Hand-over note, visit to a hotel group that runs its own pools

They want a pool cleaning robot with a trolley, for hotel and small public pools. At present an attendant vacuums by hand before opening. Their own technicians repair everything, so worn parts must come off on site with hand tools, within an hour. They expect a middle-priced machine and will compare it with others. We plan on 500 a year.

**The pools**
- Up to 20 by 10 m and 3 m deep, with floor slopes up to 1 in 5. Chlorinated water, sun on the deck.
- Some stairs have handrails 550 mm apart, and the robot has to pass between them.
- A 230 V socket at the pool's edge. Nothing above 30 V d.c. may go into the water.

**The work**
- 200 m² of floor in 90 minutes, in runs of up to two hours, twice a day, unattended. The attendant also wants to steer it by hand to a dirty spot.
- It must loosen the film on tiles, pick up sand, hair and leaves, and hold back grains of 0.1 mm. At least 400 l/min through a clean filter.
- 2 kg of dirt before emptying.

**Handling**
- One person hauls the robot out, full of water: count on 250 N. It must drain within 10 seconds and then weigh no more than 18 kg.
- The trolley carries the wet robot, 200 N, and everything else that belongs to it, through a 700 mm gate.
- Whatever stays on the deck gets splashed: IP54.

**Who makes it**
Our usual works and suppliers: machining, sheet and tube work, welding, plastics and rubber moulding, castings, printing, finishing and electronics assembly, with motors, seals and cable from the trade.

**Design reasoning**

**What the pool asks for**

Three loads size the machine. In the water, the pump has to move 400 l/min through a filter. At the edge, the robot comes out full: about 15 kg of machine and 11 litres of water, so 250 N on the lifting cord. On the deck, the trolley carries 200 N of wet robot.

**Where the pump and the power sit**

A pump on the deck would keep the robot light. But 400 l/min in a 38 mm hose runs at 5.9 m/s and loses about 2 bar over 30 m, and suction has only 1 bar to give. The pump therefore goes into the robot.

A battery would do away with the cable. The motors take 13.3 A at 24 V, so two hours need 0.64 kWh. At some 150 Wh/kg a sealed pack weighs over 4 kg, which takes the robot from 15 kg to about 19, over the limit of 18. I choose a floating cable, 30 m long. From a corner of the pool the far corner is 22.4 m away; 3 m of depth and 1 m up to the control box make 26.4 m.

The cable has two 4 mm² cores. Their 0.26 ohm cost 3.5 V at 13.3 A and leave the motors 22.5 V. The supply is set to 26 V and gives 19 A, against 17.2 A with every motor at its peak.

**Tracks that also turn the rollers**

Four driven rollers with a motor each would add two sealed drives of about 1.1 kg and two more shaft seals. Instead, one toothed belt a side is the track and drives both rollers of that side. Two gearmotors then drive the robot and turn the rollers, and steer by their difference in speed.

Each gearmotor gives 3 N m at 60 rpm. Its 20-tooth pulley drives 24-tooth wheels: 50 rpm and, after losses, 3.4 N m. On a track 84 mm across that is 81 N a side, 162 N in all. A slope of 1 in 5 asks for at most 33 N, even if 17 kg of robot and dirt had no buoyancy. I allow 50 N for the cable. Torque is ample, so grip will set the limit. The jet helps: 7.8 kg/s leaving upward at some 2.5 m/s presses down with about 20 N.

Two 60 mm idlers wrap the belt 160 degrees round the pulley. The rear one slides 6 mm each way under a jack screw. A ball bearing in the drive's cap sits 27.5 mm inboard of the belt and takes its side pull close to where it acts.

The sponge sleeves have the tracks' diameter and speed. They roll over the floor and rub only where they slip or the robot turns. That is the price of one belt for both jobs. A brush strip 280 mm long does the rubbing instead. It sits under the tub, behind the intakes, on three screws from below. Its bristles are 10 mm long, and the floor, 9 mm under its lath, bends them.

**A suction box that must not fold**

Water enters through two intakes of 52 by 27 mm. At 470 l/min that is 2.8 m/s, fast enough for sand. It rises into a lift-out bucket, passes three pleated cartridges of 50 micron, drops into the tub and leaves through the pump. Rubber flaps keep the dirt in when the pump stops.

The bucket lifts straight out, so it slips over the intakes with about 0.24 mm of play a side, or 0.48 where it lies hard to the other. Unfiltered water would pass there. A soft rubber lip, glued round each intake's rim, leans out 0.57 mm and closes the gap; the suction presses it on.

The tub then stands under 0.17 bar. On a floor of 259 by 292 mm that is 1.3 kN, and a flat 3.5 mm ABS floor would bow by more than its own thickness. So the floor has ribs, the end walls have hollow flutes that leave the mould with the draft, and two PVC pipes hold floor and deck apart. How far it all still bows, above all when clogged cartridges raise the suction, must be worked out before release. Grilles with rubber flaps at the foot of both sides are held shut by the suction and open when the robot leaves the water.

The pump is a frameless motor of 0.8 N m at 2,700 rpm, 226 W, in a stainless can that passes its heat to the water. By sums it gives 470 l/min at 0.18 bar, which is 141 W of useful work.

**Lifting past the deck**

The cord ends on two eye bolts in a folded 3 mm stainless yoke, bolted to both side plates. Each eye takes 125 N upward, 163 mm from the leg: 20 N m. A flat strip 29 mm wide would see 470 MPa, so the front edge is folded down into a web. The deck and the sealed electronics capsule carry none of this load.

**A trolley with a cantilever**

The robot stands on an 8 mm stainless platform that reaches forward from two upturned cheeks on a bent tube frame. Stress gathers at the relief beside each cheek. In 5 mm sheet it would be an estimated 190 MPa against a yield of 240, and a jolt that doubles the load would ask 380 and could leave the platform bent. Stress falls with the square of the thickness, but the sheet's own weight grows: 6 mm would still see 278 MPa in such a jolt. At 8 mm it is 86, and 172 in the jolt. The price is a platform of 11.8 kg, where 5 mm would weigh 7.4. White polyethylene rails carry the tracks, which are backed by skids.

The control box holds the mains switch, fuse and supply. It has no vents; its supply sheds heat into an aluminium cross plate, and foam gaskets close the joints.

**How the pieces are made**

At 500 a year the deep, ribbed shapes are moulded: ASA for housing, lids and control box, ABS for tub and deck, polypropylene for bucket and impeller. They are drafted, and most open in a straight pull. Flat and plain round pieces need no moulds: side plates are milled from acetal sheet, axles and spacers are turned from 316, and yoke and platform are laser-cut and folded. Motors, belts, seals, bearings, cartridges, brush strip, supply, keypad, radio remote and cable are bought.

**Cables and seals**

Each motor has one lead with a sealed plug into the capsule's floor. The two track drives' leads have loops long enough to lift the deck with their plugs in. The main cable's plug is drawn down by a hand nut. There is no swivel: the controller counts turns by its gyro and evens them out.

**Assembly and repair**

Drives and pump are built and sealed first. Then come tub with its rubber lips and brush strip, deck, axles with rollers, tracks, side plates, yoke, bucket and housing. For repair, the cable's plug comes off by hand, the lifting cord is untied, and the housing lifts off after four screws. A track or a sponge sleeve then needs the track slackened and the side plate off: two yoke bolts, three spacer screws and two axle screws. Axles in closed round holes are simple and firm, but they make a sleeve change longer than it could be.

**Check against the brief**

- Between handrails, 550 mm: met, 460.
- Gate, 700 mm: met by trolley and robot, 590 over the wheel bolts; how the coiled cable hangs with the robot aboard is to be tested.
- Reach in a 20 by 10 m pool, 3 m deep: met, 26.4 m of 30, which leaves 3.6 m for the trolley's distance from the edge.
- Voltage in the water, 30 V: met, 26.
- 230 V socket: met; the peak of 447 W draws about 2 A, on a 4 A fuse. Steering by hand: a radio remote is provided; to be tested.
- Sand, hair and leaves: to be tested.
- Grains of 0.1 mm: to be tested. The cartridges hold back 50 micron, and at the slip joint between intakes and bucket, where at most 0.48 mm opens, a rubber lip leans out 0.57 mm. The lips' hold and wear, and how hard the bucket pulls out, are to be tested.
- Dirt, 2 kg: to be tested. As wet sand it fills about 1.3 of some 2 litres, but then lies over the flaps and much of the cartridges. The flow that is left must be worked out. If it is too little, the bucket must grow and its chimneys rise clear of the dirt; higher chimneys alone would take the room that the dirt needs.
- Drained mass, 18 kg: estimated at 15, or 17 with a full load of dirt; to be weighed. That leaves out the water in the sponge sleeves, 2.5 litres of foam in all: theirs must be a grade that keeps well under 1 kg.
- Flow, 400 l/min: estimated at 450 at the cable's end with a clean filter; to be tested.
- 200 m² in 90 minutes: 13.2 m/min over a 360 mm roller width gives 42 minutes without overlap or turns, and over the brush strip's 280 mm 54 minutes; to be tested.
- Two-hour runs twice a day, unattended: the cable sets no limit; steering, heat and seal life to be tested.
- Water 3 m deep, chlorine and sun: the shaft seals are made for 1 bar, against 0.3 at that depth; tightness and ageing to be tested.
- Slope of 1 in 5: torque met, grip to be tested.
- Loosening film: to be tested, since the sleeves mostly roll. The brush strip does the rubbing, over 280 of the rollers' 360 mm; its drag costs grip, and in reverse it sweeps sand and leaves away from the intakes, so rubbing, grip and pick-up are to be tested.
- Draining in 10 s: estimated at four, to be tested.
- Hauling out at 250 N: the yoke's web alone, 19 by 3 mm, would see 113 of 240 MPa; to be tested.
- Trolley with 200 N: estimated at 86 of 240 MPa, or 172 in a jolt that doubles the load, with about 2 mm of sag in the sheet at the lip. Kerbs are to be tested. The coiled cable hangs on an 8 mm rod, at an estimated 220 of 450 MPa; to be tested too.
- IP54 on the deck: to be tested. The mains plug has no rating yet and must be ordered to IP54.
- Repair within an hour: hand tools suffice for sleeves, tracks, cartridges, flaps and brush strip. A worn intake lip is peeled off through the deck's opening, with the bucket out, and a new one glued on; the glue must set within the hour too. Shaft seals sit inside the drives and the pump, which have to come out and apart; if that takes longer, a spare sealed unit must go in instead. The time is to be tested.
- Price: not costed; to be reckoned at 500 a year and compared with other machines before release.

design.py (build123d, millimetres) builds the pieces and their assembly, and ends with product, the parts list, where each made piece names the folder of its shop programs. Its other words: bodies: what moves as one, the first standing still; joins: how the copies of a body hold; joints: a tree, each at 0 in the pose drawn; stops: copies that meet at the end of a range; couples: gears, screws, belts and cables; rolls: how it runs on the floor; cables: drawn only; order: each copy with the way it comes from, and how far; show: about six seconds of the product at work; along: threaded on before the wire is fixed; limbs: a latch, tab or flap that bends as part of its piece; carries: the load of its use; yearly: how many are made in a year; spec: the ratings, loads, sizes and flows of such a product; drives: what moves each axis; tools: tool points with their payload. Part 1 of 5:

FILE: design.py
"""Commercial pool cleaner: a tracked, cable-fed robot, and the trolley that carries its control box."""

import math
from functools import cache

from build123d import *


# The origin lies on the floor under the robot; x is its way of travel.

# ---- Housing, filter lid, bumpers
SKIN, EDGE_R = 3.5, 3.5  # wall and edge radius of the housing
COVE, SMALL_COVE = 1.8, 1.2  # inside corners of the mouldings, half their wall
RIM_Z, SKIRT_Y, SKIRT_DRAFT, END_LEAN = 10, 230, 1.2, 6
NOSE, PEAK, TAIL = (198, 197), (102, 216), (-215, 116)  # the shoulder's line, x and z
HOOD_FOOT, HOOD_CROWN = (120, 201, -208, -163), (330, 195.5, -166, -107)  # z, half width, rear wall, start of the cut corner
HOOD_CORNER = 47  # angle of the cut corners in plan
CREASE, SEAM_FRONT, SEAM_SIDE = (130, 315), (42, 306), (-124, 264)
RIDGE, LID_TAIL, LID_LIP = (6, 326), (-178, 293), 2.5
BULGE, BULGE_Y = [(150, 263), (177, 257), (196, 198)], 133  # gives room to the electronics capsule
ARCH = [(120, 0), (131, 60), (143, 80), (159, 90)]  # wheel arch, from the middle of the wheelbase
ARCH_FRONT_Z, ARCH_REAR_Z = 99, 86
GRIP_NOTCH = [(84, 90), (80, 119), (69, 141)]  # in the front wall, y and z
WELLS, WELL_D = [(181, 172), (-194, 100)], 14.5  # x and seat of the four housing screws
ARM_WINDOW, FINGER_NOTCH = (79, 140, 37), (60, 58)
LEDGE, REAR_LEDGE, HINGE_RIBS = 9, 25, (-42, 0, 42)  # the filter lid lies on the ledge; ribs back its hinge
LID_WALL, LID_GAP = 3, 0.5
LID_RIB_Y, LID_RIB_Z = 42, 280.5  # two ribs stiffen the lid and keep the bucket from floating up
LID_GRIP = [(-24, 62), (-74, 17)]  # plan of the finger recess, x and half width
LOUVRE_X, LOUVRE_PITCH, LOUVRE_W, LOUVRE_L, LOUVRES = 13.5, 6.5, 4, 81, 4
LOUVRE_FIELD, FIELD_DEPTH = [(9, 126), (38, 148)], 0.8  # plan of the sunk field round them, x and half width
HINGE_W, HINGE_T, HINGE_OPEN, HINGE_NOTCH_DRAFT = 72, 6, 110, 4
HINGE_SCREWS = [(y, z) for y in (-22, 22) for z in (-20, 20)]
CATCH_W, CATCH_T, CATCH_DROP, CATCH_BARB, CATCH_GAP, CATCH_PRESSED = 112, 1, 21.5, 2.6, 0.6, 12  # spring catch
CATCH_LIP = (3, 6)  # the thumb's lip leans forward and stands up by this much
BUMPER_Y, BUMPER_SCREW_Y, BUMPER_GRIP_Y, BUMPER_WALL = 229, 135, 85, 3
BUMPER_SECTION = [(-22, 0), (-21, 29), (-17, 35), (-1, 32), (17, 7), (18, 0)]  # up and out from its screws
BUMPER_Z = (111, 98)  # front and rear

# ---- Running gear
FRONT_X, REAR_X, ROLLER_D = 183, -179, 84
AXLE_Z, AXLE_D = ROLLER_D / 2, 12
TUBE_D, TUBE_WALL, TUBE_Y = 50, 2.4, (4, 180)  # roller core, PVC pipe
RING_D, RING_T = 83, 2
BELT_PITCH, BELT_TEETH, BELT_W, BELT_Y = 10, 108, 16, 191  # T10 profile
BELT_LAND, BELT_TOOTH, BELT_BACK = 1, [(1.74, 2.5), (2.65, 0)], 3.8
WHEEL_TEETH, PULLEY_TEETH, IDLER_D = 24, 20, 60  # a T10 belt that is bent both ways wants 20 teeth and idlers of 60
WHEEL_D, WHEEL_Y, WHEEL_RIM, TEETH_W, WHEEL_SPIGOT = 82, 204, 4, 18, 20  # corner wheel and its outer face
WHEEL_PIN, HUB_PIN, HUB_L = 33, 15, 22  # the cross pins, from the faces of wheel and hub
PLATE_Y, PLATE_T = 205.2, 10  # side plates
WELL_Y = PLATE_Y + PLATE_T / 2
DRIVE_AT, IDLER_FRONT, IDLER_REAR_X = (92, 148), (160, 122), 18
SPACER_AT, SPACER_D = [(-100, 62), (100, 62), (-100, 112)], 16
PIN_D, PIN_JOURNAL, PIN_SPIGOT, PIN_HEAD, PIN_L, END_TAP = 18, 14, 10, 3, 21.9, 16
SPIGOT_L = PLATE_T - 0.1  # spigots run through the side plate, so that their screws cannot crush it
THRUST_WASHER, IDLER_WASHER, PIN_SHORT = (10.5, 30, 2.5), (6.6, 22, 2), 0.6  # they clamp the plate at each idler pin, which ends this far short of the outer one
TENSION, JACK_Z, JACK_L = 6, 152, 35  # travel of the rear idler each way; seat and length of the screw that pushes it down
SKID_X, SKID_Z, SKID_W, SKID_RAMP, SKID_SCREWS = (-128, 132), (7.6, 34), 20, (20, 6), [(x, 24) for x in (-98, 2, 102)]  # backs the track's lower run

# ---- Chassis
WALL, DRAFT = 3.5, 1
TUB_X, TUB_Y, TUB_Z, TUB_R, PAD_Y = (-128, 131), 146, (14, 196), 12, 158
DECK_X, DECK_Y, DECK_TOP, RIM_FRONT = (-160, 170), 162, TUB_Z[1] + WALL, 150
DECK_SCREWS = [(142, -133), (142, 133)] + [(-141, y) for y in (-133, -68, 68, 133)]
TUB_FLUTES, TUB_FLUTE_W, TUB_FLUTE_DEPTH, TUB_FLUTE_FLANK = (-102, -34, 34, 102), 38, (4.5, 16), 60  # hollow ribs up both end walls; depth at the floor and at the rim
SIDE_RIBS, SIDE_RIB_Y, SIDE_RIB_Z = range(-75, 46, 30), 166, 54
FLOOR_RIBS, FLOOR_RIB_H = (-18, 48, 88), 14
DRAIN_X, DRAIN_Y, DRAIN_Z, DRAIN_SLOT, DRAIN_BAR, DRAIN_SLOTS = -20, 152, 29, (22, 8), 3, 16  # a grille at the foot of each side wall
DRAIN_SCREW_Z, DRAIN_SCREW_PITCH, DRAIN_SCREWS, DRAIN_STRIP, FLAP_OPEN = 45, 41, 5, (8, 2), 60
TUB_INSERT, BUCKET_INSERT, INSERT_L = 8, 6.4, 10  # holes for heat-set inserts M6 and M5
INTAKE_Y, INTAKE, INTAKE_R, CHANNEL_Z, SNOUT_Z = 51.5, (52, 27), 3, 30, 70  # each snout has a rounded entry
INTAKE_LIP, INTAKE_LIP_LEAN = (1.2, 4, 2), (16, 26)  # thickness, height on the snout's stepped rim and above it; lean of its outside and inside
BRUSH_X, BRUSH, BRISTLES, BRUSH_SCREWS = -121, (13, 280, 5), 3, (-68, 0, 68)  # lath, and width of its row of bristles
FLOAT_SIZE, FLOAT_AT = (120, 66, 90), (45, 153)
STRUT_D, STRUT_WALL, STRUT_AT, DECK_RIB = 20, 1.5, (15, 85), 20  # hold floor and deck apart against the suction

# ---- Filter
BUCKET_X, BUCKET_SIZE, BUCKET_FLANGE, BUCKET_FLOOR, BUCKET_WALL = -82, (84, 286), (98, 312), 48, 3
BUCKET_EAR_Y, BUCKET_EAR_W, COVER_H = 175, 50, 42
BUCKET_LEAD, BUCKET_RIB_Y, BUCKET_RIB_X = 5, 24.5, (21, 23.5)  # chamfer at the foot; ribs either side of each chimney, and their edge at floor and top
FOAM_T, FOAM_SET = 3, 2.1  # the seal under the bucket, free and as the suction squeezes it
CARTRIDGE_D, CARTRIDGE_L, CARTRIDGE_BORE, CARTRIDGE_PITCH, PLEATS = 62, 190, 40, 103, 24
CHIMNEY_Z, FLAP_T = 84, 1.5

# ---- Side drives, along their axis from the chassis' pad
CAN_D, CAN_BORE, CAN_L, CAN_END = 56, 48, 104, 10
DRIVE_FLANGE, DRIVE_PCD, CAN_FLANGE_T, CAP_FACE, CAP_BOSS, CAP_NOSE = 80, 68, 8, 16, (27, 20), 0
GEAR_D, GEAR_L, MOTOR_L, GEAR_PCD, GEAR_PILOT = 42, 42, 42, 35, (22, 2.5)
DRIVE_SHAFT_D, DRIVE_FLATS, DRIVE_SHAFT_END, PULLEY_Z, CAN_GLAND_X = 10, 7, 41.8, 22, 12

# ---- Pump, along its axis from the cap's underside
PUMP_X, POST_L, POST_PCD = 20, 25, 82
PUMP_CAP_D, PUMP_CAP_T, PUMP_SPIGOT = 94, 10, 8
PUMP_CAN_D, PUMP_CAN_L, PUMP_CAN_END, PUMP_FLANGE, PUMP_PCD, PUMP_GLAND_X = 64, 58, 11, (82, 4), 73, 19.5
STATOR_D, STATOR_L, STATOR_Z, ROTOR_D, ROTOR_BORE = 60, 24, -38, 40, 12
PUMP_SHAFT_D, PUMP_TIP_D, PUMP_FLAT, IMPELLER_Z, IMPELLER_HUB, PUMP_TIP = 8, 6, 5, 44, 16, 68
IMPELLER_D, IMPELLER_HUB_D, BLADES, BLADE_SWEEP, BLADE_RISE, BLADE_T = 90, 28, 3, 84, 13, 3
DUCT_D, DUCT_TOP, GUARD_FOOT, GUARD_MOUTH, GUARD_H, GUARD_SCREW_Y = 92, 230, (98, 132), (102, 226), 22, 56
THROAT_X, THROAT, THROAT_Z, THROAT_GAP = 21.5, (27, 222), 30, 1.5  # the outlet hood's neck under the louvres
THROAT_BEND = 0.1  # the share of funnel and neck that the bend between them takes
MOUTH_LAND = 1.5  # guard and hood end in an upright edge where they are glued together

# ---- Electronics capsule
CAPSULE_X, CAPSULE_SIZE, CAPSULE_H, CAPSULE_WALL, CAPSULE_FLOOR = 122, (66, 200), 42, 3, 3
CAPSULE_LID, PILLAR_D, GASKET_T, GASKET_SET = (88, 222, 6), 8, 2, 1.6
STOP_D = 6  # collars on the screw bosses set the squeeze of a flat gasket
PILLARS = [(x, y) for x in (-35.5, 35.5) for y in (-85, -34, 34, 85)] + [(0, -102.5), (0, 102.5)]
SOCKET_X, SOCKET_PITCH, MOTOR_THREAD = -14, 26, 16  # sealed sockets for the motors, in its floor
BOARD_SIZE, BOARD_NOTCH, BOARD_Z, BOARD_T = (54, 186), (24, 74), 14, 1.6
BOARD_HOLES = [(x, y) for x in (-22, 22) for y in (-88, 88)] + [(22, 16)]
PORTS = {"pump": (-13, -48), "right": (4, 0), "left": (-13, 48), "supply": (16, -24), "data": (5, 22)}  # on the drive board
PORT_PEGS = {"pump": [(-6.3, -6.6), (6.3, -6.6)], "right": [(4.6, -2.35), (4.6, 2.35)], "left": [(-2.35, 4.6), (2.35, 4.6)]}  # Mini-Fit and Micro-Fit headers

# ---- Cable arm: the cable itself, which arches from its plug
ARM_X, ARM_TURN, ARM_BEND_R, ARM_BEND, ARM_RUN = 108, 64, 62, 115, 73
PEDESTAL_D, PEDESTAL_FOOT, PEDESTAL_PCD, PEDESTAL_TOP, PEDESTAL_BORE, PEDESTAL_SEAL, PEDESTAL_TAP = 36, (52, 18), 30, 322, 26, 42, 16
ARM_THREAD, ARM_THREAD_L, SOCKET_THREAD, SOCKET_DEPTH = (PEDESTAL_D, 1.5), 16, 20, 25
PLUG_FLANGE, PLUG_TAIL = (33, 8), (25, 57)
NUT_D, NUT_FLUTES, NUT_H, NUT_RING, NUT_LIP = 54, 18, 46, (48, 55, 3), (0.3, 1.5)
BOOT_D, BOOT_FLARE, BOOT_L, BAND_W = 32, 42, 93, 7
CABLE_D, CORD_D, MAINS_D, BALL_D, BALL_L = 20, 5, 8, 62, 54
LEAD_D = 6  # the motors' leads
TOGGLE_D, TOGGLE_L, TOGGLE_AT = 22, 108, (166, 134, 338)

# ---- Lifting yoke, which bridges the side plates under the hood
EYE_AT, EYE_D, EYE_WIRE = (127, 27), 10, 5
YOKE_X, YOKE_Z, YOKE_T, YOKE_WEB, YOKE_RING, YOKE_PLAY = (108, 137), 280, 3, 19, 56, 0.6
YOKE_SLEEVE, YOKE_BOLT_X, YOKE_BOLT_Z, YOKE_ARCH = (12, 15), 41, 178, [(32, 168), (20, 188)]  # each leg straddles a drive pulley

# ---- Trolley, from its axle, in the frame of its leaning uprights
TROLLEY_AT, TROLLEY_LEAN = (1074, -69), 9.5
CART_WHEEL_D, CART_WHEEL_W, CART_HUB, CART_RIM, CART_AXLE = 200, 50, 58, 112, 20
BEAM, BEAM_WALL, BEAM_Y, STUB_COLLAR, STUB_IN = 25, 2, 226, (28, 3), 45
FRAME_D, FRAME_WALL, FRAME_R, FRAME_Y = 28, 1.5, 56, 195
FRAME_FOOT, FRAME_KNEE, HANDLE_RISE, HANDLE_L = -52, 804, 31, 231
FRAME_X = -(BEAM + FRAME_D) / 2
STRAP_W, STRAP_T, STRAP_BOLTS = 25, 3, (140, 168, 196)
ROD_D, ROD_Z, ROD_REACH, ROD_RISE, ROD_BEND, ROD_R = 8, 717, -190, 148, 86, 16
PLATFORM_Z, PLATFORM_T, PLATFORM_Y, PLATFORM_X, PLATFORM_WAIST = -60, 8, 206, (-412, -14), -118  # it carries the robot as a cantilever
LIP_L, LIP_DROP, CHEEK_X, CHEEK_TOP, CHEEK_BOLTS = 58, 10, -72, 24, (-34, 14)
CHEEK_EDGE = [(5, CHEEK_X), (33, -55)]  # height and x: cut back to clear the robot's roller
CHEEK_RELIEF, CHEEK_RELIEF_R = (17, 11), 10  # length, depth and radius of the bend relief, where the load passes into a cheek
DRAIN_AT, DRAIN_D, DRAINS = -229, 196, 6
RAIL_X, RAIL_Y, RAIL_L, RAIL_W, RAIL_H, RAIL_STEP, RAIL_SCREWS, RAIL_SCREW_Y = -260, 178, 272, 46, 20, 9, 195, 8
RAIL_RAMP = 34
FOOT_D = 30
CROSS_PLATE, CROSS_BOLT_Z = (372, 500, 3), 413  # bottom, top, thickness

# ---- Control box, from the middle of the panel's front edge
BOX_Z, BOX_TILT = 551, 15
PANEL, PANEL_T, PANEL_LIP = (180, 328), 2, 12
BOX_H, BOX_FRONT, BOX_REAR, BOX_Y, BOX_STEP, BOX_WALL, BOX_FLANGE = 195, 8, 162, (158, 143), 84, 3, 4
BOX_LEAN = BOX_TILT - TROLLEY_LEAN  # its front wall lies along the uprights
BOX_CORNER, BOX_STEP_R, BOX_DRAFT = 30, 2.5, 2
PANEL_SCREWS = [(170, y) for y in (-123, 0, 123)] + [(x, y) for x in (94, 14) for y in (-152, 152)]
FRONT_SCREWS, BOX_RIM, SEAL_SET = [(5.5, y) for y in (-52, 52)], (1, 177, 161), 2  # the rim's front, rear and half width; its foam gasket, squeezed
PIVOT_Z, EAR_L, CASE_LID_X, CASE_LID_Y, CASE_LID_BASE, CASE_LID_DRAFT = 10, 24, (-27, 186), 172, 32, 2
CASE_LID_CROWNS = [([(-22, 26), (34, 56), (50, 68), (140, 68), (158, 26)], 168), ([(100, 12), (104, 68), (168, 68), (183, 54), (184.5, 12)], 116)]
KEYPAD, DISPLAY_AT, DISPLAY = (36, 163, -144, 97), (89, -88), (16, 62)
WINDOW_LAP = 4  # the keypad's clear window reaches this far under its foil
KEYS = [(125, y) for y in (-115, -95, -50, -31, -12)] + [(109, -12)]
CONTROL_AT, CONTROL_SIZE, CONTROL_Z, CONTROL_HOLES = (106, -50), (84, 164), -18, [(x, y) for x in (-37, 37) for y in (-77, 77)]
CONTROL_PORTS = {"supply": (-20, -73), "robot": (0, -73), "data": (20, -74), "keypad": (19, -52), "aerial": (25.4, 38.5)}
SUPPLY, SUPPLY_HOLES, SUPPLY_Y, SUPPLY_Z = (136, 87, 42), (124, 75), -10, sum(CROSS_PLATE[:2]) / 2
BOX_WINDOW, BOX_STUDS, BOX_GASKET, PLATE_EARTH = (91, 160), (52, 87), (114, 184, 7), (20, 69)  # up and across: the supply reaches through the front wall to the cross plate
SOCKET_AT, SWITCH_AT, STUD_AT, REMOTE_AT, REMOTE = (126, 122), (52, 126), (170, -34), (48, 40), (64, 132, 24)
MAINS_AT, FUSE_AT, EARTH_AT, AERIAL, AERIAL_AT = (128, 100), (128, 40), (100, 62), (20, 80, 0.6), (-60, 80)

LOW = (Align.CENTER, Align.CENTER, Align.MIN)
HIGH = (Align.CENTER, Align.CENTER, Align.MAX)
SIDES = (-1, 1)


def tan(degrees):
    return math.tan(math.radians(degrees))


def polar(r, degrees):
    return r * math.cos(math.radians(degrees)), r * math.sin(math.radians(degrees))


def along(a, b, u):
    """The second coordinate of the line a to b, where the first is u."""
    return a[1] + (b[1] - a[1]) * (u - a[0]) / (b[0] - a[0])


def both_sides(half):
    """An outline that is symmetric about x, from its half at +y."""
    return half + [(x, -y) for x, y in reversed(half)]


def outline(points, inset=0):
    """A sketch through the points, drawn in by inset; a point's third value rounds that corner."""
    area = sum(a[0] * b[1] - b[0] * a[1] for a, b in zip(points, points[1:] + points[:1]))
    with BuildSketch() as sketch:
        Polygon(*[point[:2] for point in (points if area > 0 else points[::-1])], align=None)
        for x, y, r in (point for point in points if len(point) > 2):
            fillet(sketch.vertices().sort_by_distance((x, y, 0))[0], r)
        if inset:
            offset(amount=-inset, kind=Kind.INTERSECTION)
    return sketch.sketch


def prism(points, half, inset=0, plane=Plane.XZ):
    """An outline extruded to both sides of a plane."""
    with BuildPart() as part:
        extrude(plane * outline(points, inset), amount=half, both=True)
    return part.part


def tapered(size, r, z0, z1, draft=DRAFT, at=(0, 0)):
    """A rounded block that has this size at z0 and grows by the draft toward z1."""
    grow = abs(z1 - z0) * tan(draft)
    with BuildPart() as part:
        for z, g in ((z0, 0), (z1, grow)):
            with BuildSketch(Plane((*at, z))):
                RectangleRounded(size[0] + 2 * g, size[1] + 2 * g, r + g)
        loft(ruled=True)
    return part.part


def edges_at(shape, z):
    return shape.edges().filter_by(lambda e: abs((e @ 0).Z - z) + abs((e @ 1).Z - z) < 0.01)


def coved(room, z, r=COVE):
    """A moulding's room, rounded where its walls meet the floor at z."""
    with BuildPart() as part:
        add(room)
        fillet(edges_at(part.part, z), r)
    return part.part


def peg(d, z0, z1, draft=DRAFT):
    """A round boss or core pin that is d across at z0 and grows by the draft toward z1."""
    return turned([(0, z0), (d / 2, z0), (d / 2 + abs(z1 - z0) * tan(draft), z1), (0, z1)])


def pilot(mouth, floor, d=3.4):
    """A cored hole for a tapping screw, 4.2 unless it is smaller."""
    return peg(d, mouth, floor, -0.6)


def rib(points, t):
    """A web in the xz plane that is t thick at its lowest point and thicker above."""
    low, high = min(z for _, z in points) - 1, max(z for _, z in points) + 1
    root = t / 2 + (high - low) * tan(0.6)
    with BuildPart() as part:
        add(prism(points, root + 1))
        add(prism([(-t / 2, low), (t / 2, low), (root, high), (-root, high)], 300, plane=Plane.YZ), mode=Mode.INTERSECT)
    return part.part


def turned(section):
    """A section of (radius, z) revolved about z."""
    with BuildPart() as part:
        revolve(Plane.XZ * outline(section), Axis.Z)
    return part.part


def ring(bore, outer, z0, z1):
    return turned([(bore / 2, z0), (outer / 2, z0), (outer / 2, z1), (bore / 2, z1)])


def beside(side, x, y, z, turn=0):
    """A place at the right (-1) or left (1) side whose z points outward; turn is the angle of its x above the horizontal."""
    return Location((x, side * y, z), (-90 * side, 0, 0)) * Rot(0, 0, -side * turn)


def round_about(d, count, z=0, start=0):
    return [Pos(*polar(d / 2, start + k * 360 / count), z) for k in range(count)]


UNDER = Rot(180, 0, 0)


# ======== Housing, filter lid, bumpers

MIDDLE_X = (FRONT_X + REAR_X) / 2
HOOD_LEAN = math.degrees(math.atan((HOOD_CROWN[2] - HOOD_FOOT[2]) / (HOOD_CROWN[0] - HOOD_FOOT[0])))


def seam_z(x):
    return along(SEAM_SIDE, SEAM_FRONT, x)


def hood_plan(z):
    y, rear, corner = (along((HOOD_FOOT[0], a), (HOOD_CROWN[0], b), z) for a, b in zip(HOOD_FOOT[1:], HOOD_CROWN[1:]))
    return both_sides([(260, y), (corner, y), (rear, y - (corner - rear) * tan(HOOD_CORNER))])


def hood(top, inset=0):
    """The hood's leaning walls, under a roof line."""
    with BuildPart() as part:
        loft([Plane.XY.offset(z) * outline(hood_plan(z), inset) for z in (HOOD_FOOT[0] - 15, HOOD_CROWN[0])], ruled=True)
        add(prism(top, SKIRT_Y, inset), mode=Mode.INTERSECT)
    return part.part


def end_wall_x(end, z):
    """The outside of the housing's front (1) or rear (-1) wall."""
    x, top = NOSE if end > 0 else TAIL
    return x + end * (top - z) * tan(END_LEAN)


@cache
def housing_body(inset=0):
    """Skirt, hood and bulge as one solid: the outside, or with an inset the room inside."""
    below, r = RIM_Z - 10, COVE if inset else EDGE_R
    slope_foot = (NOSE[0] - 3, NOSE[1] - 1)
    roof = [(-230, 90), (-230, seam_z(-230)), SEAM_FRONT, (SEAM_FRONT[0] + 4, SEAM_FRONT[1] + LID_LIP), CREASE, slope_foot, (slope_foot[0], 90)]
    skirt_top = SKIRT_Y - (PEAK[1] + 10 - RIM_Z) * tan(SKIRT_DRAFT)
    skirt_foot = SKIRT_Y + 10 * tan(SKIRT_DRAFT)
    with BuildPart() as skirt:
        add(prism([(end_wall_x(-1, below), below), TAIL, PEAK, NOSE, (end_wall_x(1, below), below)], SKIRT_Y + 5, inset))
        add(prism([(-skirt_foot, below), (-skirt_top, PEAK[1] + 10), (skirt_top, PEAK[1] + 10), (skirt_foot, below)], 260, inset, Plane.YZ), mode=Mode.INTERSECT)
        fillet([e for e in skirt.edges() if e.center().Z > RIM_Z], r)
    with BuildPart() as top:
        add(hood(roof, inset))
        fillet([e for e in top.edges() if e.center().Z > 150 and (inset or e.center().X > SEAM_FRONT[0] + 10 and e.center().Z > 200 or abs(e.tangent_at().Z) > 0.9 and e.center().X < 0)], r)
    with BuildPart() as bulge:
        add(prism([(120, BULGE[0][1]), *BULGE, (BULGE[-1][0] - 4, 170), (120, 170)], BULGE_Y + 5, inset))
        add(prism([(-BULGE_Y - 2, 160), (-BULGE_Y + 1, 270), (BULGE_Y - 1, 270), (BULGE_Y + 2, 160)], 260, inset, Plane.YZ), mode=Mode.INTERSECT)
        fillet([e for e in bulge.edges() if e.center().X > 155 and e.center().Z > 200], COVE if inset else 2)
    with BuildPart() as part:
        add([skirt.part, top.part, bulge.part])
        split(bisect_by=Plane.XY.offset(RIM_Z - bool(inset)))
    return part.part


def wells():
    return [Pos(x, side * WELL_Y) * peg(WELL_D, z + SKIN, z + 45, 4) for x, z in WELLS for side in SIDES]


def bumper_place(end):
    z = BUMPER_Z[end < 0]
    return Rot(0, 0, 90 - 90 * end) * Location((end * end_wall_x(end, z), 0, z), (0, 90 - END_LEAN, 0)) * Rot(0, 0, 180)


def hinge_place():
    """On the hood's rear wall, at the seam, z up the wall."""
    z = seam_z(hood_plan(seam_z(-182))[2][0])
    return Location((hood_plan(z)[2][0], 0, z), (0, HOOD_LEAN, 0))


HOUSING_HOLES = [bumper_place(end) * Pos(0, side * BUMPER_SCREW_Y) for end in SIDES for side in SIDES]
HINGE_HOLES = [hinge_place() * Location((0, y, z), (0, -90, 0)) for y, z in HINGE_SCREWS]


def wheel_arches():
    """Each runs right across the housing, and out past its end wall."""
    arches = []
    for end, z in ((1, ARCH_FRONT_Z), (-1, ARCH_REAR_Z)):
        arch = [(MIDDLE_X + end * x, min(h + z - ARCH_FRONT_Z + 4, z) if h else 0) for x, h in ARCH]
        arches.append(prism([*arch, (end * 200, z), (end * 300, z), (end * 300, 0)], 300))
    return arches


@cache
def housing_moulding():
    plan = [(min(x, SEAM_FRONT[0] + LEDGE - 5), y) for x, y in hood_plan(SEAM_SIDE[1])]
    edge = plan[2][0] + REAR_LEDGE
    with BuildSketch() as opening:
        add(outline(plan, LEDGE))
        split(bisect_by=Plane.YZ.offset(edge))
    with BuildPart() as bosses:
        add([Pos(x, side * WELL_Y) * peg(WELL_D + 3.2, z, z + 45, 4) for x, z in WELLS for side in SIDES])
        add([Pos(0, y) * rib([(edge - 3, seam_z(edge)), (-215, seam_z(edge)), (-215, 150), (-200, 150)], 1.2) for y in HINGE_RIBS])
        add(housing_body(SKIN / 2), mode=Mode.INTERSECT)
    with BuildPart() as part:
        add(housing_body())
        add(housing_body(SKIN), mode=Mode.SUBTRACT)
        add(bosses.part)
        add(wells(), mode=Mode.SUBTRACT)
        with Locations(*[(x, side * WELL_Y, z) for x, z in WELLS for side in SIDES]):
            Cylinder(5.5 / 2, 12, mode=Mode.SUBTRACT)
        add(wheel_arches(), mode=Mode.SUBTRACT)
        add(Pos(NOSE[0] + 10) * prism(GRIP_NOTCH + [(-y, z) for y, z in reversed(GRIP_NOTCH)], 15, plane=Plane.YZ), mode=Mode.SUBTRACT)
        extrude(Plane.XY.offset(SEAM_FRONT[1] + 5) * opening.sketch, amount=-68, dir=(0, 0, 1), mode=Mode.SUBTRACT)
        with BuildSketch(Plane.XY.offset(CREASE[1] + 1)):
            with Locations(((ARM_WINDOW[0] + ARM_WINDOW[1]) / 2, 0)):
                RectangleRounded(ARM_WINDOW[1] - ARM_WINDOW[0], 2 * ARM_WINDOW[2], 3)
            with Locations((FINGER_NOTCH[0] - 20, 0)):
                RectangleRounded(40, 2 * FINGER_NOTCH[1], 3)
        extrude(amount=-30, taper=-DRAFT, mode=Mode.SUBTRACT)
    return part.part


def make_housing():
    with BuildPart() as part:
        add(housing_moulding())
        with Locations(*HOUSING_HOLES):
            Cylinder(5.5 / 2, 3 * SKIN, mode=Mode.SUBTRACT)
        with Locations(*HINGE_HOLES[::2]):
            Cylinder(4.5 / 2, 3 * SKIN, mode=Mode.SUBTRACT)
    return part.part


def lid_top_z(x):
    return along(LID_TAIL, RIDGE, x)


def seam_plane(up=0):
    return Plane((SEAM_FRONT[0], 0, SEAM_FRONT[1] + up), z_dir=(SEAM_SIDE[1] - SEAM_FRONT[1], 0, SEAM_FRONT[0] - SEAM_SIDE[0]))


@cache
def lid_body(inset=0):
    front = SEAM_FRONT[0] - LID_GAP
    with BuildPart() as part:
        add(hood([(-230, 200), (-230, lid_top_z(-230)), RIDGE, (front - 0.2, SEAM_FRONT[1] + LID_LIP + 1), (front + 2, 200)], inset))
        if inset:
            fillet([e for e in part.edges() if e.center().Z > 240], COVE)
        else:
            fillet([e for e in part.edges() if e.center().Z > 240 and e.center().X < 15 and (e.center().Z < 300 or abs(e.center().Y) > 100 or e.center().X > 0)], EDGE_R)
        split(bisect_by=seam_plane(-bool(inset)))
    return part.part


def lid_grip(wall=0):
    """The finger recess: a ramp that sinks toward the rear."""
    (front, wide), (rear, narrow) = LID_GRIP
    with BuildPart() as part:
        extrude(Plane.XY.offset(RIDGE[1]) * outline(both_sides([(front, wide), (rear, narrow)]), -wall), amount=40, dir=(0, 0, -1), taper=3)
        split(bisect_by=Plane((front, 0, lid_top_z(front) - wall - 1), z_dir=(-0.5, 0, 1)))
    return part.part


def hinge_notch():
    return hinge_place() * Pos(4, 0, 38) * tapered((20, HINGE_W + 1), 0.2, 0, 20, HINGE_NOTCH_DRAFT)


def louvre_field():
    (x0, z0), (x1, z1) = RIDGE, (SEAM_FRONT[0] - LID_GAP - 0.2, SEAM_FRONT[1] + LID_LIP + 1)
    with BuildPart() as part:
        extrude(Plane.XY.offset(z0) * outline(both_sides(LOUVRE_FIELD)), amount=24, dir=(0, 0, -1), taper=DRAFT)
        split(bisect_by=Plane((x0, 0, z0 - FIELD_DEPTH), z_dir=(z0 - z1, 0, x1 - x0)))
    return part.part


@cache
def lid_moulding():
    rear, front = LID_GRIP[1][0], SEAM_FRONT[0] - LID_GAP
    with BuildPart() as recess:
        add(lid_grip(LID_WALL))
        add([Pos(0, side * LID_RIB_Y) * rib([(-185, LID_RIB_Z), (rear + 8, LID_RIB_Z), (-38, lid_top_z(-38)), (-185, lid_top_z(-38))], 1.4) for side in SIDES])
        add(lid_body(LID_WALL / 2), mode=Mode.INTERSECT)
    with BuildPart() as part:
        add(lid_body())
        add(lid_body(LID_WALL), mode=Mode.SUBTRACT)
        add(recess.part)
        add([lid_grip(), louvre_field()], mode=Mode.SUBTRACT)
        add(prism([(front - 3.2, SEAM_FRONT[1] + 1), (front - 0.3, SEAM_FRONT[1] + 1), (front - 0.5, SEAM_FRONT[1] - 12), (front - 3, SEAM_FRONT[1] - 12)], CATCH_W / 2))  # lip for the catch
        with BuildSketch(Plane.XY.offset(RIDGE[1])):
            with Locations(*[(LOUVRE_X + k * LOUVRE_PITCH, n * (LOUVRE_L + 3)) for k in range(LOUVRES) for n in (-1, 0, 1)]):
                Rectangle(LOUVRE_W, LOUVRE_L)
        extrude(amount=-24, taper=DRAFT, mode=Mode.SUBTRACT)
        add(hinge_notch(), mode=Mode.SUBTRACT)
    return part.part


def make_filter_lid():
    with BuildPart() as part:
        add(lid_moulding())
        with Locations(*HINGE_HOLES[1::2]):
            Cylinder(4.5 / 2, 3 * LID_WALL, mode=Mode.SUBTRACT)
    return part.part


@cache
def bumper_body(inset=0):
    """x is up, z points away from the housing's wall."""
    low, high = BUMPER_SECTION[0][0], BUMPER_SECTION[-1][0]
    plan = [(BUMPER_Y + 1, -10), (BUMPER_Y - 2, 18), (BUMPER_Y - 18, 40)]
    scoop = [(-3, 50), (0, 4 + inset / 2), (40, 3.5 + inset / 2), (40, 50)]
    with BuildPart() as part:
        add(prism([(low - 0.3, -10), *BUMPER_SECTION[1:-1], (high + 1.4, -10)], BUMPER_Y + 5, inset))
        add(prism(plan + [(-y, z) for y, z in reversed(plan)], 40, inset, Plane.YZ), mode=Mode.INTERSECT)
        if not inset:
            fillet([e for e in part.edges() if e.center().Z > 5 and abs(e.tangent_at().Y) > 0.99], 3)
        with BuildPart(mode=Mode.SUBTRACT):
            add(prism(scoop, BUMPER_GRIP_Y + 10 + inset, -inset))
            add(prism([(-BUMPER_GRIP_Y, -5), (-BUMPER_GRIP_Y - 6, 55), (BUMPER_GRIP_Y + 6, 55), (BUMPER_GRIP_Y, -5)], 60, -inset, Plane.YZ), mode=Mode.INTERSECT)
        split(bisect_by=Plane.XY.offset(-bool(inset)))
    return part.part


def bumper_wells():
    return [Pos(0, side * BUMPER_SCREW_Y) * peg(10.5, BUMPER_WALL, 45) for side in SIDES]


@cache
def make_bumper():
    with BuildPart() as inner:
        with Locations(*[(0, side * BUMPER_SCREW_Y) for side in SIDES]):
            add(peg(15.5, 0, 45))
        with Locations(*[(0, y) for y in (-185, -45, 45, 185)]):  # ribs
            add(tapered((60, 1.5), 0.5, 0, 40, 0.5))
        add(bumper_body(BUMPER_WALL / 2), mode=Mode.INTERSECT)
    with BuildPart() as part:
        add(bumper_body())
        add(bumper_body(BUMPER_WALL), mode=Mode.SUBTRACT)
        add(inner.part)
        add(bumper_wells(), mode=Mode.SUBTRACT)
        with Locations(*[(0, side * BUMPER_SCREW_Y) for side in SIDES]):
            Cylinder(5.5 / 2, 10, mode=Mode.SUBTRACT)
    return part.part


def hinge_leaf(moving):
    """Polyamide hinge with tapped inserts and a stop."""
    way, knuckle = (1 if moving else -1), HINGE_W / 3
    with BuildPart() as part:
        add(prism([(-HINGE_T, way * 6.2), (0, way * 6.2), (0, way * (44 if moving else 30)), (-HINGE_T, way * (44 if moving else 30))], HINGE_W / 2))
        with Locations(*[Location((-HINGE_T, y, 0), (90, 0, 0)) for y in ((0,) if moving else (-knuckle, knuckle))]):
            Cylinder(5.5, knuckle - 0.2 * moving)
            with Locations((2.5, way * 3.5)):
                Box(5, 7, knuckle - 0.2 * moving)
        if moving:
            add(prism([(-1, 38.5), (13.5, 38.5), (13.5, 47), (-3, 46), (-HINGE_T, 43)], HINGE_W / 2))
        else:
            stop = [(x - HINGE_T, z) for x, z in (polar(r, 90 + HINGE_OPEN) for r in (6.5, 14))]
            add(prism([*stop, (-HINGE_T + 1, -14), (-HINGE_T + 1, -6.5), (-HINGE_T - 3, -5.8)], HINGE_W / 2))
        with Locations(Location((-HINGE_T, 0, 0), (90, 0, 0))):
            Cylinder(2 + 0.05 * moving, HINGE_W, mode=Mode.SUBTRACT if moving else Mode.ADD)
        with Locations(*[Location((0, y, z), (0, 90, 0)) for y, z in HINGE_SCREWS if z * way > 0]):
            Cylinder(2, 2 * HINGE_T, mode=Mode.SUBTRACT)
    return part.part


def make_hinge_base():
    return hinge_leaf(False)


def make_hinge_leaf():
    return hinge_leaf(True)


def catch_section():
    """A U spring: one leg is glued to the lid's lip, the other has a barb under the housing's edge.
    The thumb piece overhangs, so that the push that frees the barb also lifts the lid."""
    t, reach, foot, (lean, high) = CATCH_T, CATCH_REACH, -CATCH_DROP, CATCH_LIP
    return [(0, -5), (0, foot + 3), (3, foot), (reach - 3, foot), (reach, foot + 3), (reach, -11), (reach + CATCH_BARB, -5), (reach + CATCH_BARB, -4.2), (reach, -4), (reach, 0),
            (reach + lean, high - 1), (reach + lean - 1.5, high), (reach - 2, 0), (5, 0), (5, -t), (reach - t, -t), (reach - t, foot + 3.7), (reach - 3.7, foot + t), (3.7, foot + t), (t, foot + 3.7), (t, -5)]


CATCH_AT = (SEAM_FRONT[0] - LID_GAP - 0.3, 0, SEAM_FRONT[1] + 3.8)
CATCH_REACH = FINGER_NOTCH[0] - CATCH_GAP - CATCH_AT[0]


def make_catch():
    return prism(catch_section(), CATCH_W / 2)


# ======== Running gear


def pitch_r(teeth):
    return teeth * BELT_PITCH / (2 * math.pi)


def belt_course(idler_z):
    """Front wheel, idler, drive pulley, idler, rear wheel: (centre, signed pitch radius, heading on, heading off, straight run after it)."""
    back = -(IDLER_D / 2 + BELT_BACK)
    wheels = [((FRONT_X, AXLE_Z), pitch_r(WHEEL_TEETH)), (IDLER_FRONT, back), (DRIVE_AT, pitch_r(PULLEY_TEETH)), ((IDLER_REAR_X, idler_z), back), ((REAR_X, AXLE_Z), pitch_r(WHEEL_TEETH))]
    runs = []
    for (a, ra), (b, rb) in zip(wheels, wheels[1:] + wheels[:1]):
        apart = math.dist(a, b)
        runs.append((math.atan2(b[1] - a[1], b[0] - a[0]) - math.asin((rb - ra) / apart), math.sqrt(apart**2 - (rb - ra) ** 2)))
    course = []
    for k, (centre, r) in enumerate(wheels):
        on, way = runs[k - 1][0], math.copysign(1, r)
        course.append((centre, r, on, on + way * (way * (runs[k][0] - on) % (2 * math.pi)), runs[k][1]))
    return course


def idler_height():
    """Where the rear idler takes up the belt's whole length."""
    low, high = 95, 170
    for _ in range(30):
        z = (low + high) / 2
        low, high = (z, high) if sum(r * (off - on) + run for _, r, on, off, run in belt_course(z)) > BELT_TEETH * BELT_PITCH else (low, z)
    return z


IDLERS = [IDLER_FRONT, (IDLER_REAR_X, idler_height())]
COURSE = belt_course(IDLERS[1][1])


def on_wheel(centre, r, heading):
    return centre[0] + r * math.sin(heading), centre[1] - r * math.cos(heading)


def belt_point(s, out):
    """The point s along the belt and out from its pitch line."""
    s %= BELT_TEETH * BELT_PITCH
    for centre, r, on, off, run in COURSE:
        if s < r * (off - on):
            return on_wheel(centre, r + out, on + s / r)
        s -= r * (off - on)
        if s < run + 1e-3:
            x, z = on_wheel(centre, r + out, off)
            return x + s * math.cos(off), z + s * math.sin(off)
        s -= run


def groove_angle(k):
    """Direction of a groove of the k-th wheel of the course that holds a tooth of the belt."""
    s = sum(r * (off - on) + run for _, r, on, off, run in COURSE[:k])
    return math.degrees(COURSE[k][2] + (-s % BELT_PITCH) / COURSE[k][1]) - 90


@cache
def make_track():
    tooth = [(-u, d) for u, d in reversed(BELT_TOOTH)] + BELT_TOOTH
    with BuildPart() as part:
        with BuildSketch():
            with BuildLine():
                for (centre, r, on, off, _), (after, r_after, *_) in zip(COURSE, COURSE[1:] + COURSE[:1]):
                    ThreePointArc(*[on_wheel(centre, r + BELT_BACK, heading) for heading in (on, (on + off) / 2, off)])
                    Line(on_wheel(centre, r + BELT_BACK, off), on_wheel(after, r_after + BELT_BACK, off))
            make_face()
            add(outline([belt_point(k * BELT_PITCH + u, -BELT_LAND - d) for k in range(BELT_TEETH) for u, d in tooth]), mode=Mode.SUBTRACT)
        extrude(amount=BELT_W / 2, both=True)
    return part.part


def toothed(teeth, z0):
    """A rim with T10 grooves, one of them on +x, drafted toward its top."""
    r = pitch_r(teeth) - BELT_LAND - 0.05
    groove = [(r, -3.3), (r - 2.7, -2.3), (r - 2.7, 2.3), (r, 3.3)]
    with BuildPart() as part:
        extrude(Plane.XY.offset(z0) * outline([polar(at, k * 360 / teeth + math.degrees(u / pitch_r(teeth))) for k in range(teeth) for at, u in groove]), amount=TEETH_W, dir=(0, 0, 1), taper=0.6)
    return part.part


def spokes(count, r0, r1, z0, z1, t=1.6):
    """Ribs that are t thick at z0 and thicker toward z1."""
    g = abs(z1 - z0) * tan(0.6)
    spoke = Pos((r0 + r1) / 2) * prism([(-t / 2, z0), (t / 2, z0), (t / 2 + g, z1), (-t / 2 - g, z1)], (r1 - r0) / 2, plane=Plane.YZ)
    return [Rot(0, 0, k * 360 / count) * spoke for k in range(count)]


TUBE_BORE, BUSH_D, BUSH_L = TUBE_D - 2 * TUBE_WALL, 14, 12
WHEEL_WEB = WHEEL_RIM + TEETH_W


def bush_core(long):
    """A bush's seat as moulded, with its lead-in; it is reamed to size."""
    return turned([(0, 0), (BUSH_D / 2 + 0.4, 0), (BUSH_D / 2 - 0.25, 0.65), (BUSH_D / 2 - 0.5, long), (0, long)])


def across_roller(z):
    """On a roller's tube, pointing at its axis."""
    return Location((TUBE_D / 2, 0, z), (0, -90, 0))


def pin_hole(z):
    return across_roller(z) * peg(4, -1, 8, 0)


def make_spring_pin():
    with BuildPart() as part:
        add(turned([(1.2, 0.2), (2.04, 0.2), (2.04, 7.5), (1.8, 8.2), (1.2, 8.2)]))
        Box(3, 0.6, 20, align=(Align.MIN, Align.CENTER, Align.CENTER), mode=Mode.SUBTRACT)
    return part.part


def wheel_pocket():
    """The corner wheel is cored out from its outer face."""
    inner = pitch_r(WHEEL_TEETH) - 6
    return turned([(9.3, -1), (inner + 0.1, -1), (inner - 0.3, WHEEL_WEB - 2.5, SMALL_COVE), (9.7, WHEEL_WEB - 2.5, SMALL_COVE)])


@cache
def wheel_moulding():
    """z runs inward from the outer face."""
    tip = WHEEL_WEB + WHEEL_SPIGOT
    with BuildPart() as part:
        add(turned([(0, 0), (WHEEL_D / 2, 0), (WHEEL_D / 2 - 0.1, 2.4), (WHEEL_D / 2 - 3.5, WHEEL_RIM - 1), (0, WHEEL_RIM - 1)]))
        add(toothed(WHEEL_TEETH, WHEEL_RIM - 1))
        add(turned([(0, WHEEL_WEB - 2), (30, WHEEL_WEB - 2), (30, WHEEL_WEB), (TUBE_BORE / 2 - 0.15, WHEEL_WEB), (TUBE_BORE / 2 - 0.33, tip - 1), (TUBE_BORE / 2 - 0.9, tip), (TUBE_BORE / 2 - 2.6, tip), (TUBE_BORE / 2 - 2.85, WHEEL_WEB, SMALL_COVE), (0, WHEEL_WEB)]))
        add(wheel_pocket(), mode=Mode.SUBTRACT)
        add(spokes(6, 9, pitch_r(WHEEL_TEETH) - 5.5, 2, WHEEL_WEB - 2, 1.3))
        add(bush_core(WHEEL_WEB), mode=Mode.SUBTRACT)
    return part.part


@cache
def make_corner_wheel():
    with BuildPart() as part:
        add(wheel_moulding())
        Cylinder(BUSH_D / 2, WHEEL_WEB, align=LOW, mode=Mode.SUBTRACT)
        add(pin_hole(WHEEL_PIN), mode=Mode.SUBTRACT)
    return part.part


HUB_FACE_Y = 1.4
TUBE_PINS = (WHEEL_PIN - WHEEL_Y + TUBE_Y[1], TUBE_Y[1] - HUB_FACE_Y - HUB_PIN)


@cache
def hub_moulding():
    t, r = TUBE_Y[0] - HUB_FACE_Y, TUBE_BORE / 2
    with BuildPart() as part:
        add(turned([(0, 0), (TUBE_D / 2, 0), (TUBE_D / 2 - 0.1, t), (r - 0.15, t), (r - 0.33, HUB_L - 1), (r - 0.9, HUB_L), (r - 2.3, HUB_L), (r - 2.55, t, SMALL_COVE), (9.5, t, SMALL_COVE), (9.3, BUSH_L), (0, BUSH_L)]))
        add(spokes(6, 9, r - 2, BUSH_L - 1, 2, 1.3))
        add(bush_core(BUSH_L), mode=Mode.SUBTRACT)
    return part.part


@cache
def make_roller_hub():
    with BuildPart() as part:
        add(hub_moulding())
        Cylinder(BUSH_D / 2, BUSH_L, align=LOW, mode=Mode.SUBTRACT)
        add(pin_hole(HUB_PIN), mode=Mode.SUBTRACT)
    return part.part


@cache
def make_roller_tube():
    """z runs inward from the guide ring."""
    with BuildPart() as part:
        add(ring(TUBE_BORE, TUBE_D, 0, TUBE_Y[1] - TUBE_Y[0]))
        add([pin_hole(z) for z in TUBE_PINS], mode=Mode.SUBTRACT)
    return part.part


SLEEVE_L, SLEEVE_BORE = TUBE_Y[1] - 2, TUBE_D - 3  # stretched over the tube, and pulled off when worn


def make_roller_sleeve():
    return ring(SLEEVE_BORE, ROLLER_D, 0, SLEEVE_L)


RING_BORE = TUBE_BORE + 0.2


def make_guide_ring():
    return ring(RING_BORE, RING_D, 0, RING_T)


def spigot_end(z, long=SPIGOT_L):
    """The end of an axle, pin or spacer that is located in a side plate, from its shoulder at z."""
    r = PIN_SPIGOT / 2 - 0.03
    return [(r, z), (r, z + long - 0.5), (r - 0.5, z + long)]


AXLE_END, PIN_END, PIN_Y = PLATE_Y + SPIGOT_L, THRUST_WASHER[2] + PLATE_T - PIN_SHORT, PLATE_Y - THRUST_WASHER[2]
AXLE_SHAPE = [(AXLE_D / 2, PLATE_Y - 0.3), (AXLE_D / 2 - 0.3, PLATE_Y), *spigot_end(PLATE_Y)]
PIN_SHAPE = [(PIN_D / 2, -PIN_L - PIN_HEAD), (PIN_D / 2, -PIN_L), (PIN_JOURNAL / 2 - 0.05, -PIN_L), (PIN_JOURNAL / 2 - 0.05, 0), *spigot_end(0, PIN_END)]
SPACER_SHAPE = [(SPACER_D / 2, PAD_Y - PLATE_Y), (SPACER_D / 2, -0.5), (SPACER_D / 2 - 0.5, 0), *spigot_end(0)]
IDLER_SHAPE = [(IDLER_D / 2, 0), (IDLER_D / 2, BELT_W + 3), (IDLER_D / 2 - 1, BELT_W + 4), (11, BELT_W + 4), (11, PIN_L - 0.9), (10.5, PIN_L - 0.4)]


def solid_of(shape, bore=0):
    """A turned piece from its outside contour and a through bore."""
    return turned([(bore / 2, shape[0][1]), *shape, (bore / 2, shape[-1][1])])


def make_axle():
    with BuildPart() as part:
        add(solid_of([(r, -z) for r, z in reversed(AXLE_SHAPE)] + AXLE_SHAPE))
        with Locations((0, 0, AXLE_END), (0, 0, -AXLE_END)):
            Cylinder(3, 2 * END_TAP, mode=Mode.SUBTRACT)  # M6
    return part.part


@cache
def make_idler_pin():
    with BuildPart() as part:
        add(solid_of(PIN_SHAPE))
        with Locations((0, 0, PIN_END)):
            Cylinder(3, END_TAP, align=HIGH, mode=Mode.SUBTRACT)  # M6
    return part.part


@cache
def make_spacer():
    return solid_of(SPACER_SHAPE, 6.6)


def make_idler():
    return solid_of(IDLER_SHAPE, PIN_JOURNAL)


PLATE_END_R, PLATE_BELLY = 36, 14
AXLES = [(FRONT_X, AXLE_Z), (REAR_X, AXLE_Z)]
PLATE_SEATS = [*AXLES, IDLER_FRONT, *SPACER_AT]
PLATE_WINDOWS = [((-25, 64), 100, 46), ((DRIVE_AT[0] - 2, 106), 56, 40)]
YOKE_BOLTS = [(DRIVE_AT[0] + side * YOKE_BOLT_X, YOKE_BOLT_Z) for side in SIDES]
WELL_TAP, JACK_TAP = 16, JACK_Z - IDLERS[1][1] - TENSION - PIN_SPIGOT / 2


@cache
def plate_outline():
    (front_x, front_z), (rear_x, rear_z) = WELLS
    top, step = YOKE_BOLT_Z + 11, IDLER_REAR_X + 16
    with BuildSketch() as sketch:
        add(outline([(REAR_X, PLATE_BELLY), (FRONT_X, PLATE_BELLY), (front_x + 13, AXLE_Z), (front_x + 13, front_z), (front_x - 16, front_z), (front_x - 33, top), (step + 10, top), (step, top - 10), (step, JACK_Z),
                     (step - 54, JACK_Z), (-105, 132), (rear_x + 24, rear_z), (rear_x - 10, rear_z), (rear_x - 10, AXLE_Z)]))
        with Locations(*AXLES):
            Circle(PLATE_END_R)
        fillet([v for v in sketch.vertices() if v.Y != AXLE_Z], 6)
    return sketch.sketch

@cache
def make_side_plate():
    """Lies in the plane of travel; only its round ends show, in the wheel arches. A screw in its edge sets the rear idler against the track's pull."""
    with BuildPart() as part:
        with BuildSketch():
            add(plate_outline())
            for places, d in ((PLATE_SEATS, PIN_SPIGOT), (YOKE_BOLTS, 6.2), (SKID_SCREWS, 4.5)):
                with Locations(*places):
                    Circle(d / 2, mode=Mode.SUBTRACT)
            with Locations(IDLERS[1]):
                SlotCenterToCenter(2 * TENSION, PIN_SPIGOT, 90, mode=Mode.SUBTRACT)
            for at, long, high in PLATE_WINDOWS:
                with Locations(at):
                    RectangleRounded(long, high, 12, mode=Mode.SUBTRACT)
        extrude(amount=PLATE_T / 2, both=True)
        with Locations(*[Location((x, z, 0), (90, 0, 0)) for x, z in WELLS]):
            Cylinder(2.5, 2 * WELL_TAP, mode=Mode.SUBTRACT)  # M5
        with Locations(Location((IDLER_REAR_X, JACK_Z, 0), (90, 0, 0))):
            Cylinder(2.5, JACK_TAP + 2, align=LOW, mode=Mode.SUBTRACT)  # M5
    return part.part


def skid_outline():
    (rear, front), (low, high), (long, rise) = SKID_X, SKID_Z, SKID_RAMP
    with BuildSketch() as sketch:
        add(outline([(rear + long, low), (front - long, low), (front, low + rise), (front, high), (rear, high), (rear, low + rise)]))
        fillet(sketch.vertices(), 5)
    return sketch.sketch


@cache
def make_skid():
    """Carries the robot on the trolley's rails and over steps, so that the track is not stretched.."""
    with BuildPart() as part:
        extrude(skid_outline(), amount=SKID_W / 2, both=True)
        with Locations(*SKID_SCREWS):
            Cylinder(3.2 / 2, SKID_W, mode=Mode.SUBTRACT)
    return part.part


def flatted(d, flats, play=0):
    """A round section with a flat at each of these x."""
    with BuildSketch() as sketch:
        Circle(d / 2 + play)
        with Locations(*[(x + math.copysign(d / 2 + play, x), 0) for x in flats]):
            Rectangle(d, 2 * d, mode=Mode.SUBTRACT)
    return sketch.sketch


def flatted_bore(d, flats, long):
    """A moulded hole for a shaft with flats: it fits at its waist, where two core pins meet."""
    with BuildPart() as part:
        for way in SIDES:
            extrude(Plane.XY.offset(long / 2) * flatted(d, flats, 0.02), amount=way * long / 2, taper=-0.6)
    return part.part


PULLEY_FLANGE, PULLEY_W = 70, TEETH_W + 2


@cache
def make_drive_pulley():
    inner = pitch_r(PULLEY_TEETH) - 6
    with BuildPart() as part:
        add(peg(PULLEY_FLANGE, 2, 0))
        add(toothed(PULLEY_TEETH, 2))
        add(turned([(7.7, 2, SMALL_COVE), (inner - 0.2, 2, SMALL_COVE), (inner + 0.1, PULLEY_W), (7.4, PULLEY_W)]), mode=Mode.SUBTRACT)
        add([Rot(0, 0, 60) * spoke for spoke in spokes(6, 7, inner + 0.5, PULLEY_W - 2, 1.5, 1.3)])
        add(flatted_bore(DRIVE_SHAFT_D, [side * DRIVE_FLATS / 2 for side in SIDES], PULLEY_W), mode=Mode.SUBTRACT)
    return part.part


# ======== Chassis

TUB_MIDDLE, TUB_SIZE = (sum(TUB_X) / 2, 0), (TUB_X[1] - TUB_X[0], 2 * TUB_Y)
DRIVE_SCREWS = round_about(DRIVE_PCD, 4, 0, 45)
INTAKES = [(BUCKET_X, side * INTAKE_Y) for side in SIDES]
CHANNEL, SNOUT_WALL = (INTAKE[0] + 12, 2 * TUB_Y - 40), 2.5


def grown(size, by):
    return size[0] + 2 * by, size[1] + 2 * by


STRUTS, STRUT_L = [(STRUT_AT[0], side * STRUT_AT[1]) for side in SIDES], TUB_Z[1] - TUB_Z[0] - WALL


def strut_spigot(z0, z1):
    """A ring that locates a strut by its bore."""
    r = STRUT_D / 2 - STRUT_WALL - 0.15
    return turned([(r - 2.2, z0), (r, z0), (r - 0.15, z1), (r - 2.05, z1)])


def make_strut():
    return ring(STRUT_D - 2 * STRUT_WALL, STRUT_D, 0, STRUT_L)


def tub_plan(z, depth, inset):
    """The walls at a height, where the flutes stand out by this depth."""
    grow = (z - TUB_Z[0] - inset) * tan(DRAFT)
    x, y = (size / 2 for size in grown(TUB_SIZE, grow - inset))
    root, crest = TUB_FLUTE_W / 2 + grow - inset * tan(TUB_FLUTE_FLANK / 2), TUB_SIZE[0] / 2 + depth - inset
    top = root - (crest - x) / tan(TUB_FLUTE_FLANK)
    flank = [(x, root, COVE + inset), (crest, top, COVE + WALL - inset)]
    flute = [(u, -v, r) for u, v, r in flank] + flank[::-1]
    end = [(x, -y, TUB_R - inset + grow), *[(u, at + v, r) for at in TUB_FLUTES for u, v, r in flute], (x, y, TUB_R - inset + grow)]
    return Pos(*TUB_MIDDLE, z) * outline(end + [(-u, -v, r) for u, v, r in end])


def tub_body(inset=0):
    """The flutes lean outward toward the rim, and so leave the mould with the walls."""
    with BuildPart() as part:
        loft([tub_plan(z, depth, inset) for z, depth in zip((TUB_Z[0] + inset, TUB_Z[1]), TUB_FLUTE_DEPTH)], ruled=True)
    return part.part


@cache
def tub_room():
    floor, roof = TUB_Z[0] + WALL, CHANNEL_Z + WALL
    with BuildPart() as part:
        add(tub_body(WALL))
        add(coved(tapered(grown(CHANNEL, WALL), 4 + WALL, roof, TUB_Z[0], at=(BUCKET_X, 0)), roof, 3), mode=Mode.SUBTRACT)
        fillet(edges_at(part, floor), SMALL_COVE)
        thin, step = SNOUT_WALL - INTAKE_LIP[0], INTAKE_LIP[1]
        thick = SNOUT_WALL + step * tan(DRAFT)
        add([tapered(grown(INTAKE, thick), 4 + thick, SNOUT_Z - step, CHANNEL_Z, at=at) for at in INTAKES], mode=Mode.SUBTRACT)
        add([tapered(grown(INTAKE, thin), 4 + thin, SNOUT_Z, SNOUT_Z - step - 1, at=at) for at in INTAKES], mode=Mode.SUBTRACT)  # the rim that holds the lip
        add([Pos(BRUSH_X, y) * peg(8, TUB_Z[0] + 12, TUB_Z[0] + 1) for y in BRUSH_SCREWS], mode=Mode.SUBTRACT)
        add([tapered((2.2, CHANNEL[1] + 10), 1, floor + FLOOR_RIB_H, floor - 1, at=(x, 0)) for x in FLOOR_RIBS], mode=Mode.SUBTRACT)  # they run toward the drains
    return part.part


def intake_passage():
    """The channel under the floor, and the snouts' bores that rise from it."""
    with BuildPart() as part:
        add(coved(tapered(CHANNEL, 4, CHANNEL_Z, TUB_Z[0], at=(BUCKET_X, 0)), CHANNEL_Z))
        add([tapered(INTAKE, 4, SNOUT_Z, CHANNEL_Z, at=at) for at in INTAKES])
        roof = part.faces().filter_by(Plane.XY).sort_by(Axis.Z)[1]
        fillet([edge for wire in roof.inner_wires() for edge in wire.edges()], INTAKE_R)
    return part.part


def make_intake_lip():
    """Glued round a snout's rim. Its free edge leans out to the bucket's chimney, and the suction presses it on."""
    thin, foot, rise = INTAKE_LIP
    with BuildPart() as part:
        for wall, lean, mode in zip((SNOUT_WALL, SNOUT_WALL - thin), INTAKE_LIP_LEAN, (Mode.ADD, Mode.SUBTRACT)):
            add(tapered(grown(INTAKE, wall), 4 + wall, SNOUT_Z, SNOUT_Z - foot), mode=mode)
            add(tapered(grown(INTAKE, wall), 4 + wall, SNOUT_Z, SNOUT_Z + rise, lean), mode=mode)
    return part.part


def make_brush_strip():
    """Rubs the film off the tiles. Its bristles are 10 long, and are drawn as the floor bends them."""
    wide, long, thick = BRUSH
    with BuildPart() as part:
        Box(wide, long, thick, align=HIGH)
        with Locations(((BRISTLES - wide) / 2, 0, -thick)):
            Box(BRISTLES, long, TUB_Z[0] - thick, align=HIGH)
        with Locations(*[(0, y, 0) for y in BRUSH_SCREWS]):
            Cylinder(3.2 / 2, thick, align=HIGH, mode=Mode.SUBTRACT)
        with Locations(*[(0, y, -thick / 2) for y in BRUSH_SCREWS]):  # sinks the screws' heads
            Cylinder(3.2, thick / 2, align=HIGH, mode=Mode.SUBTRACT)
    return part.part


DRAIN_FRAME = (DRAIN_SLOT[0] + 2 * DRAIN_BAR, DRAIN_SLOTS * (DRAIN_SLOT[1] + DRAIN_BAR) + DRAIN_BAR)
DRAIN_HOLES = [(0, (k - (DRAIN_SCREWS - 1) / 2) * DRAIN_SCREW_PITCH) for k in range(DRAIN_SCREWS)]
ON_DRAINS = [beside(side, DRAIN_X, DRAIN_Y, DRAIN_SCREW_Z, 90) for side in SIDES]  # x is up


def side_rib():
    """x runs up the wall, z toward it."""
    high, deep = TUB_Z[1] - 1 - SIDE_RIB_Z, SIDE_RIB_Y - TUB_Y
    return rib([(0, deep), (0, deep - 6), (25, 0), (high - 25, 0), (high - WALL, SIDE_RIB_Y - PAD_Y + 1), (high, SIDE_RIB_Y - PAD_Y + 1), (high, deep)], 2)
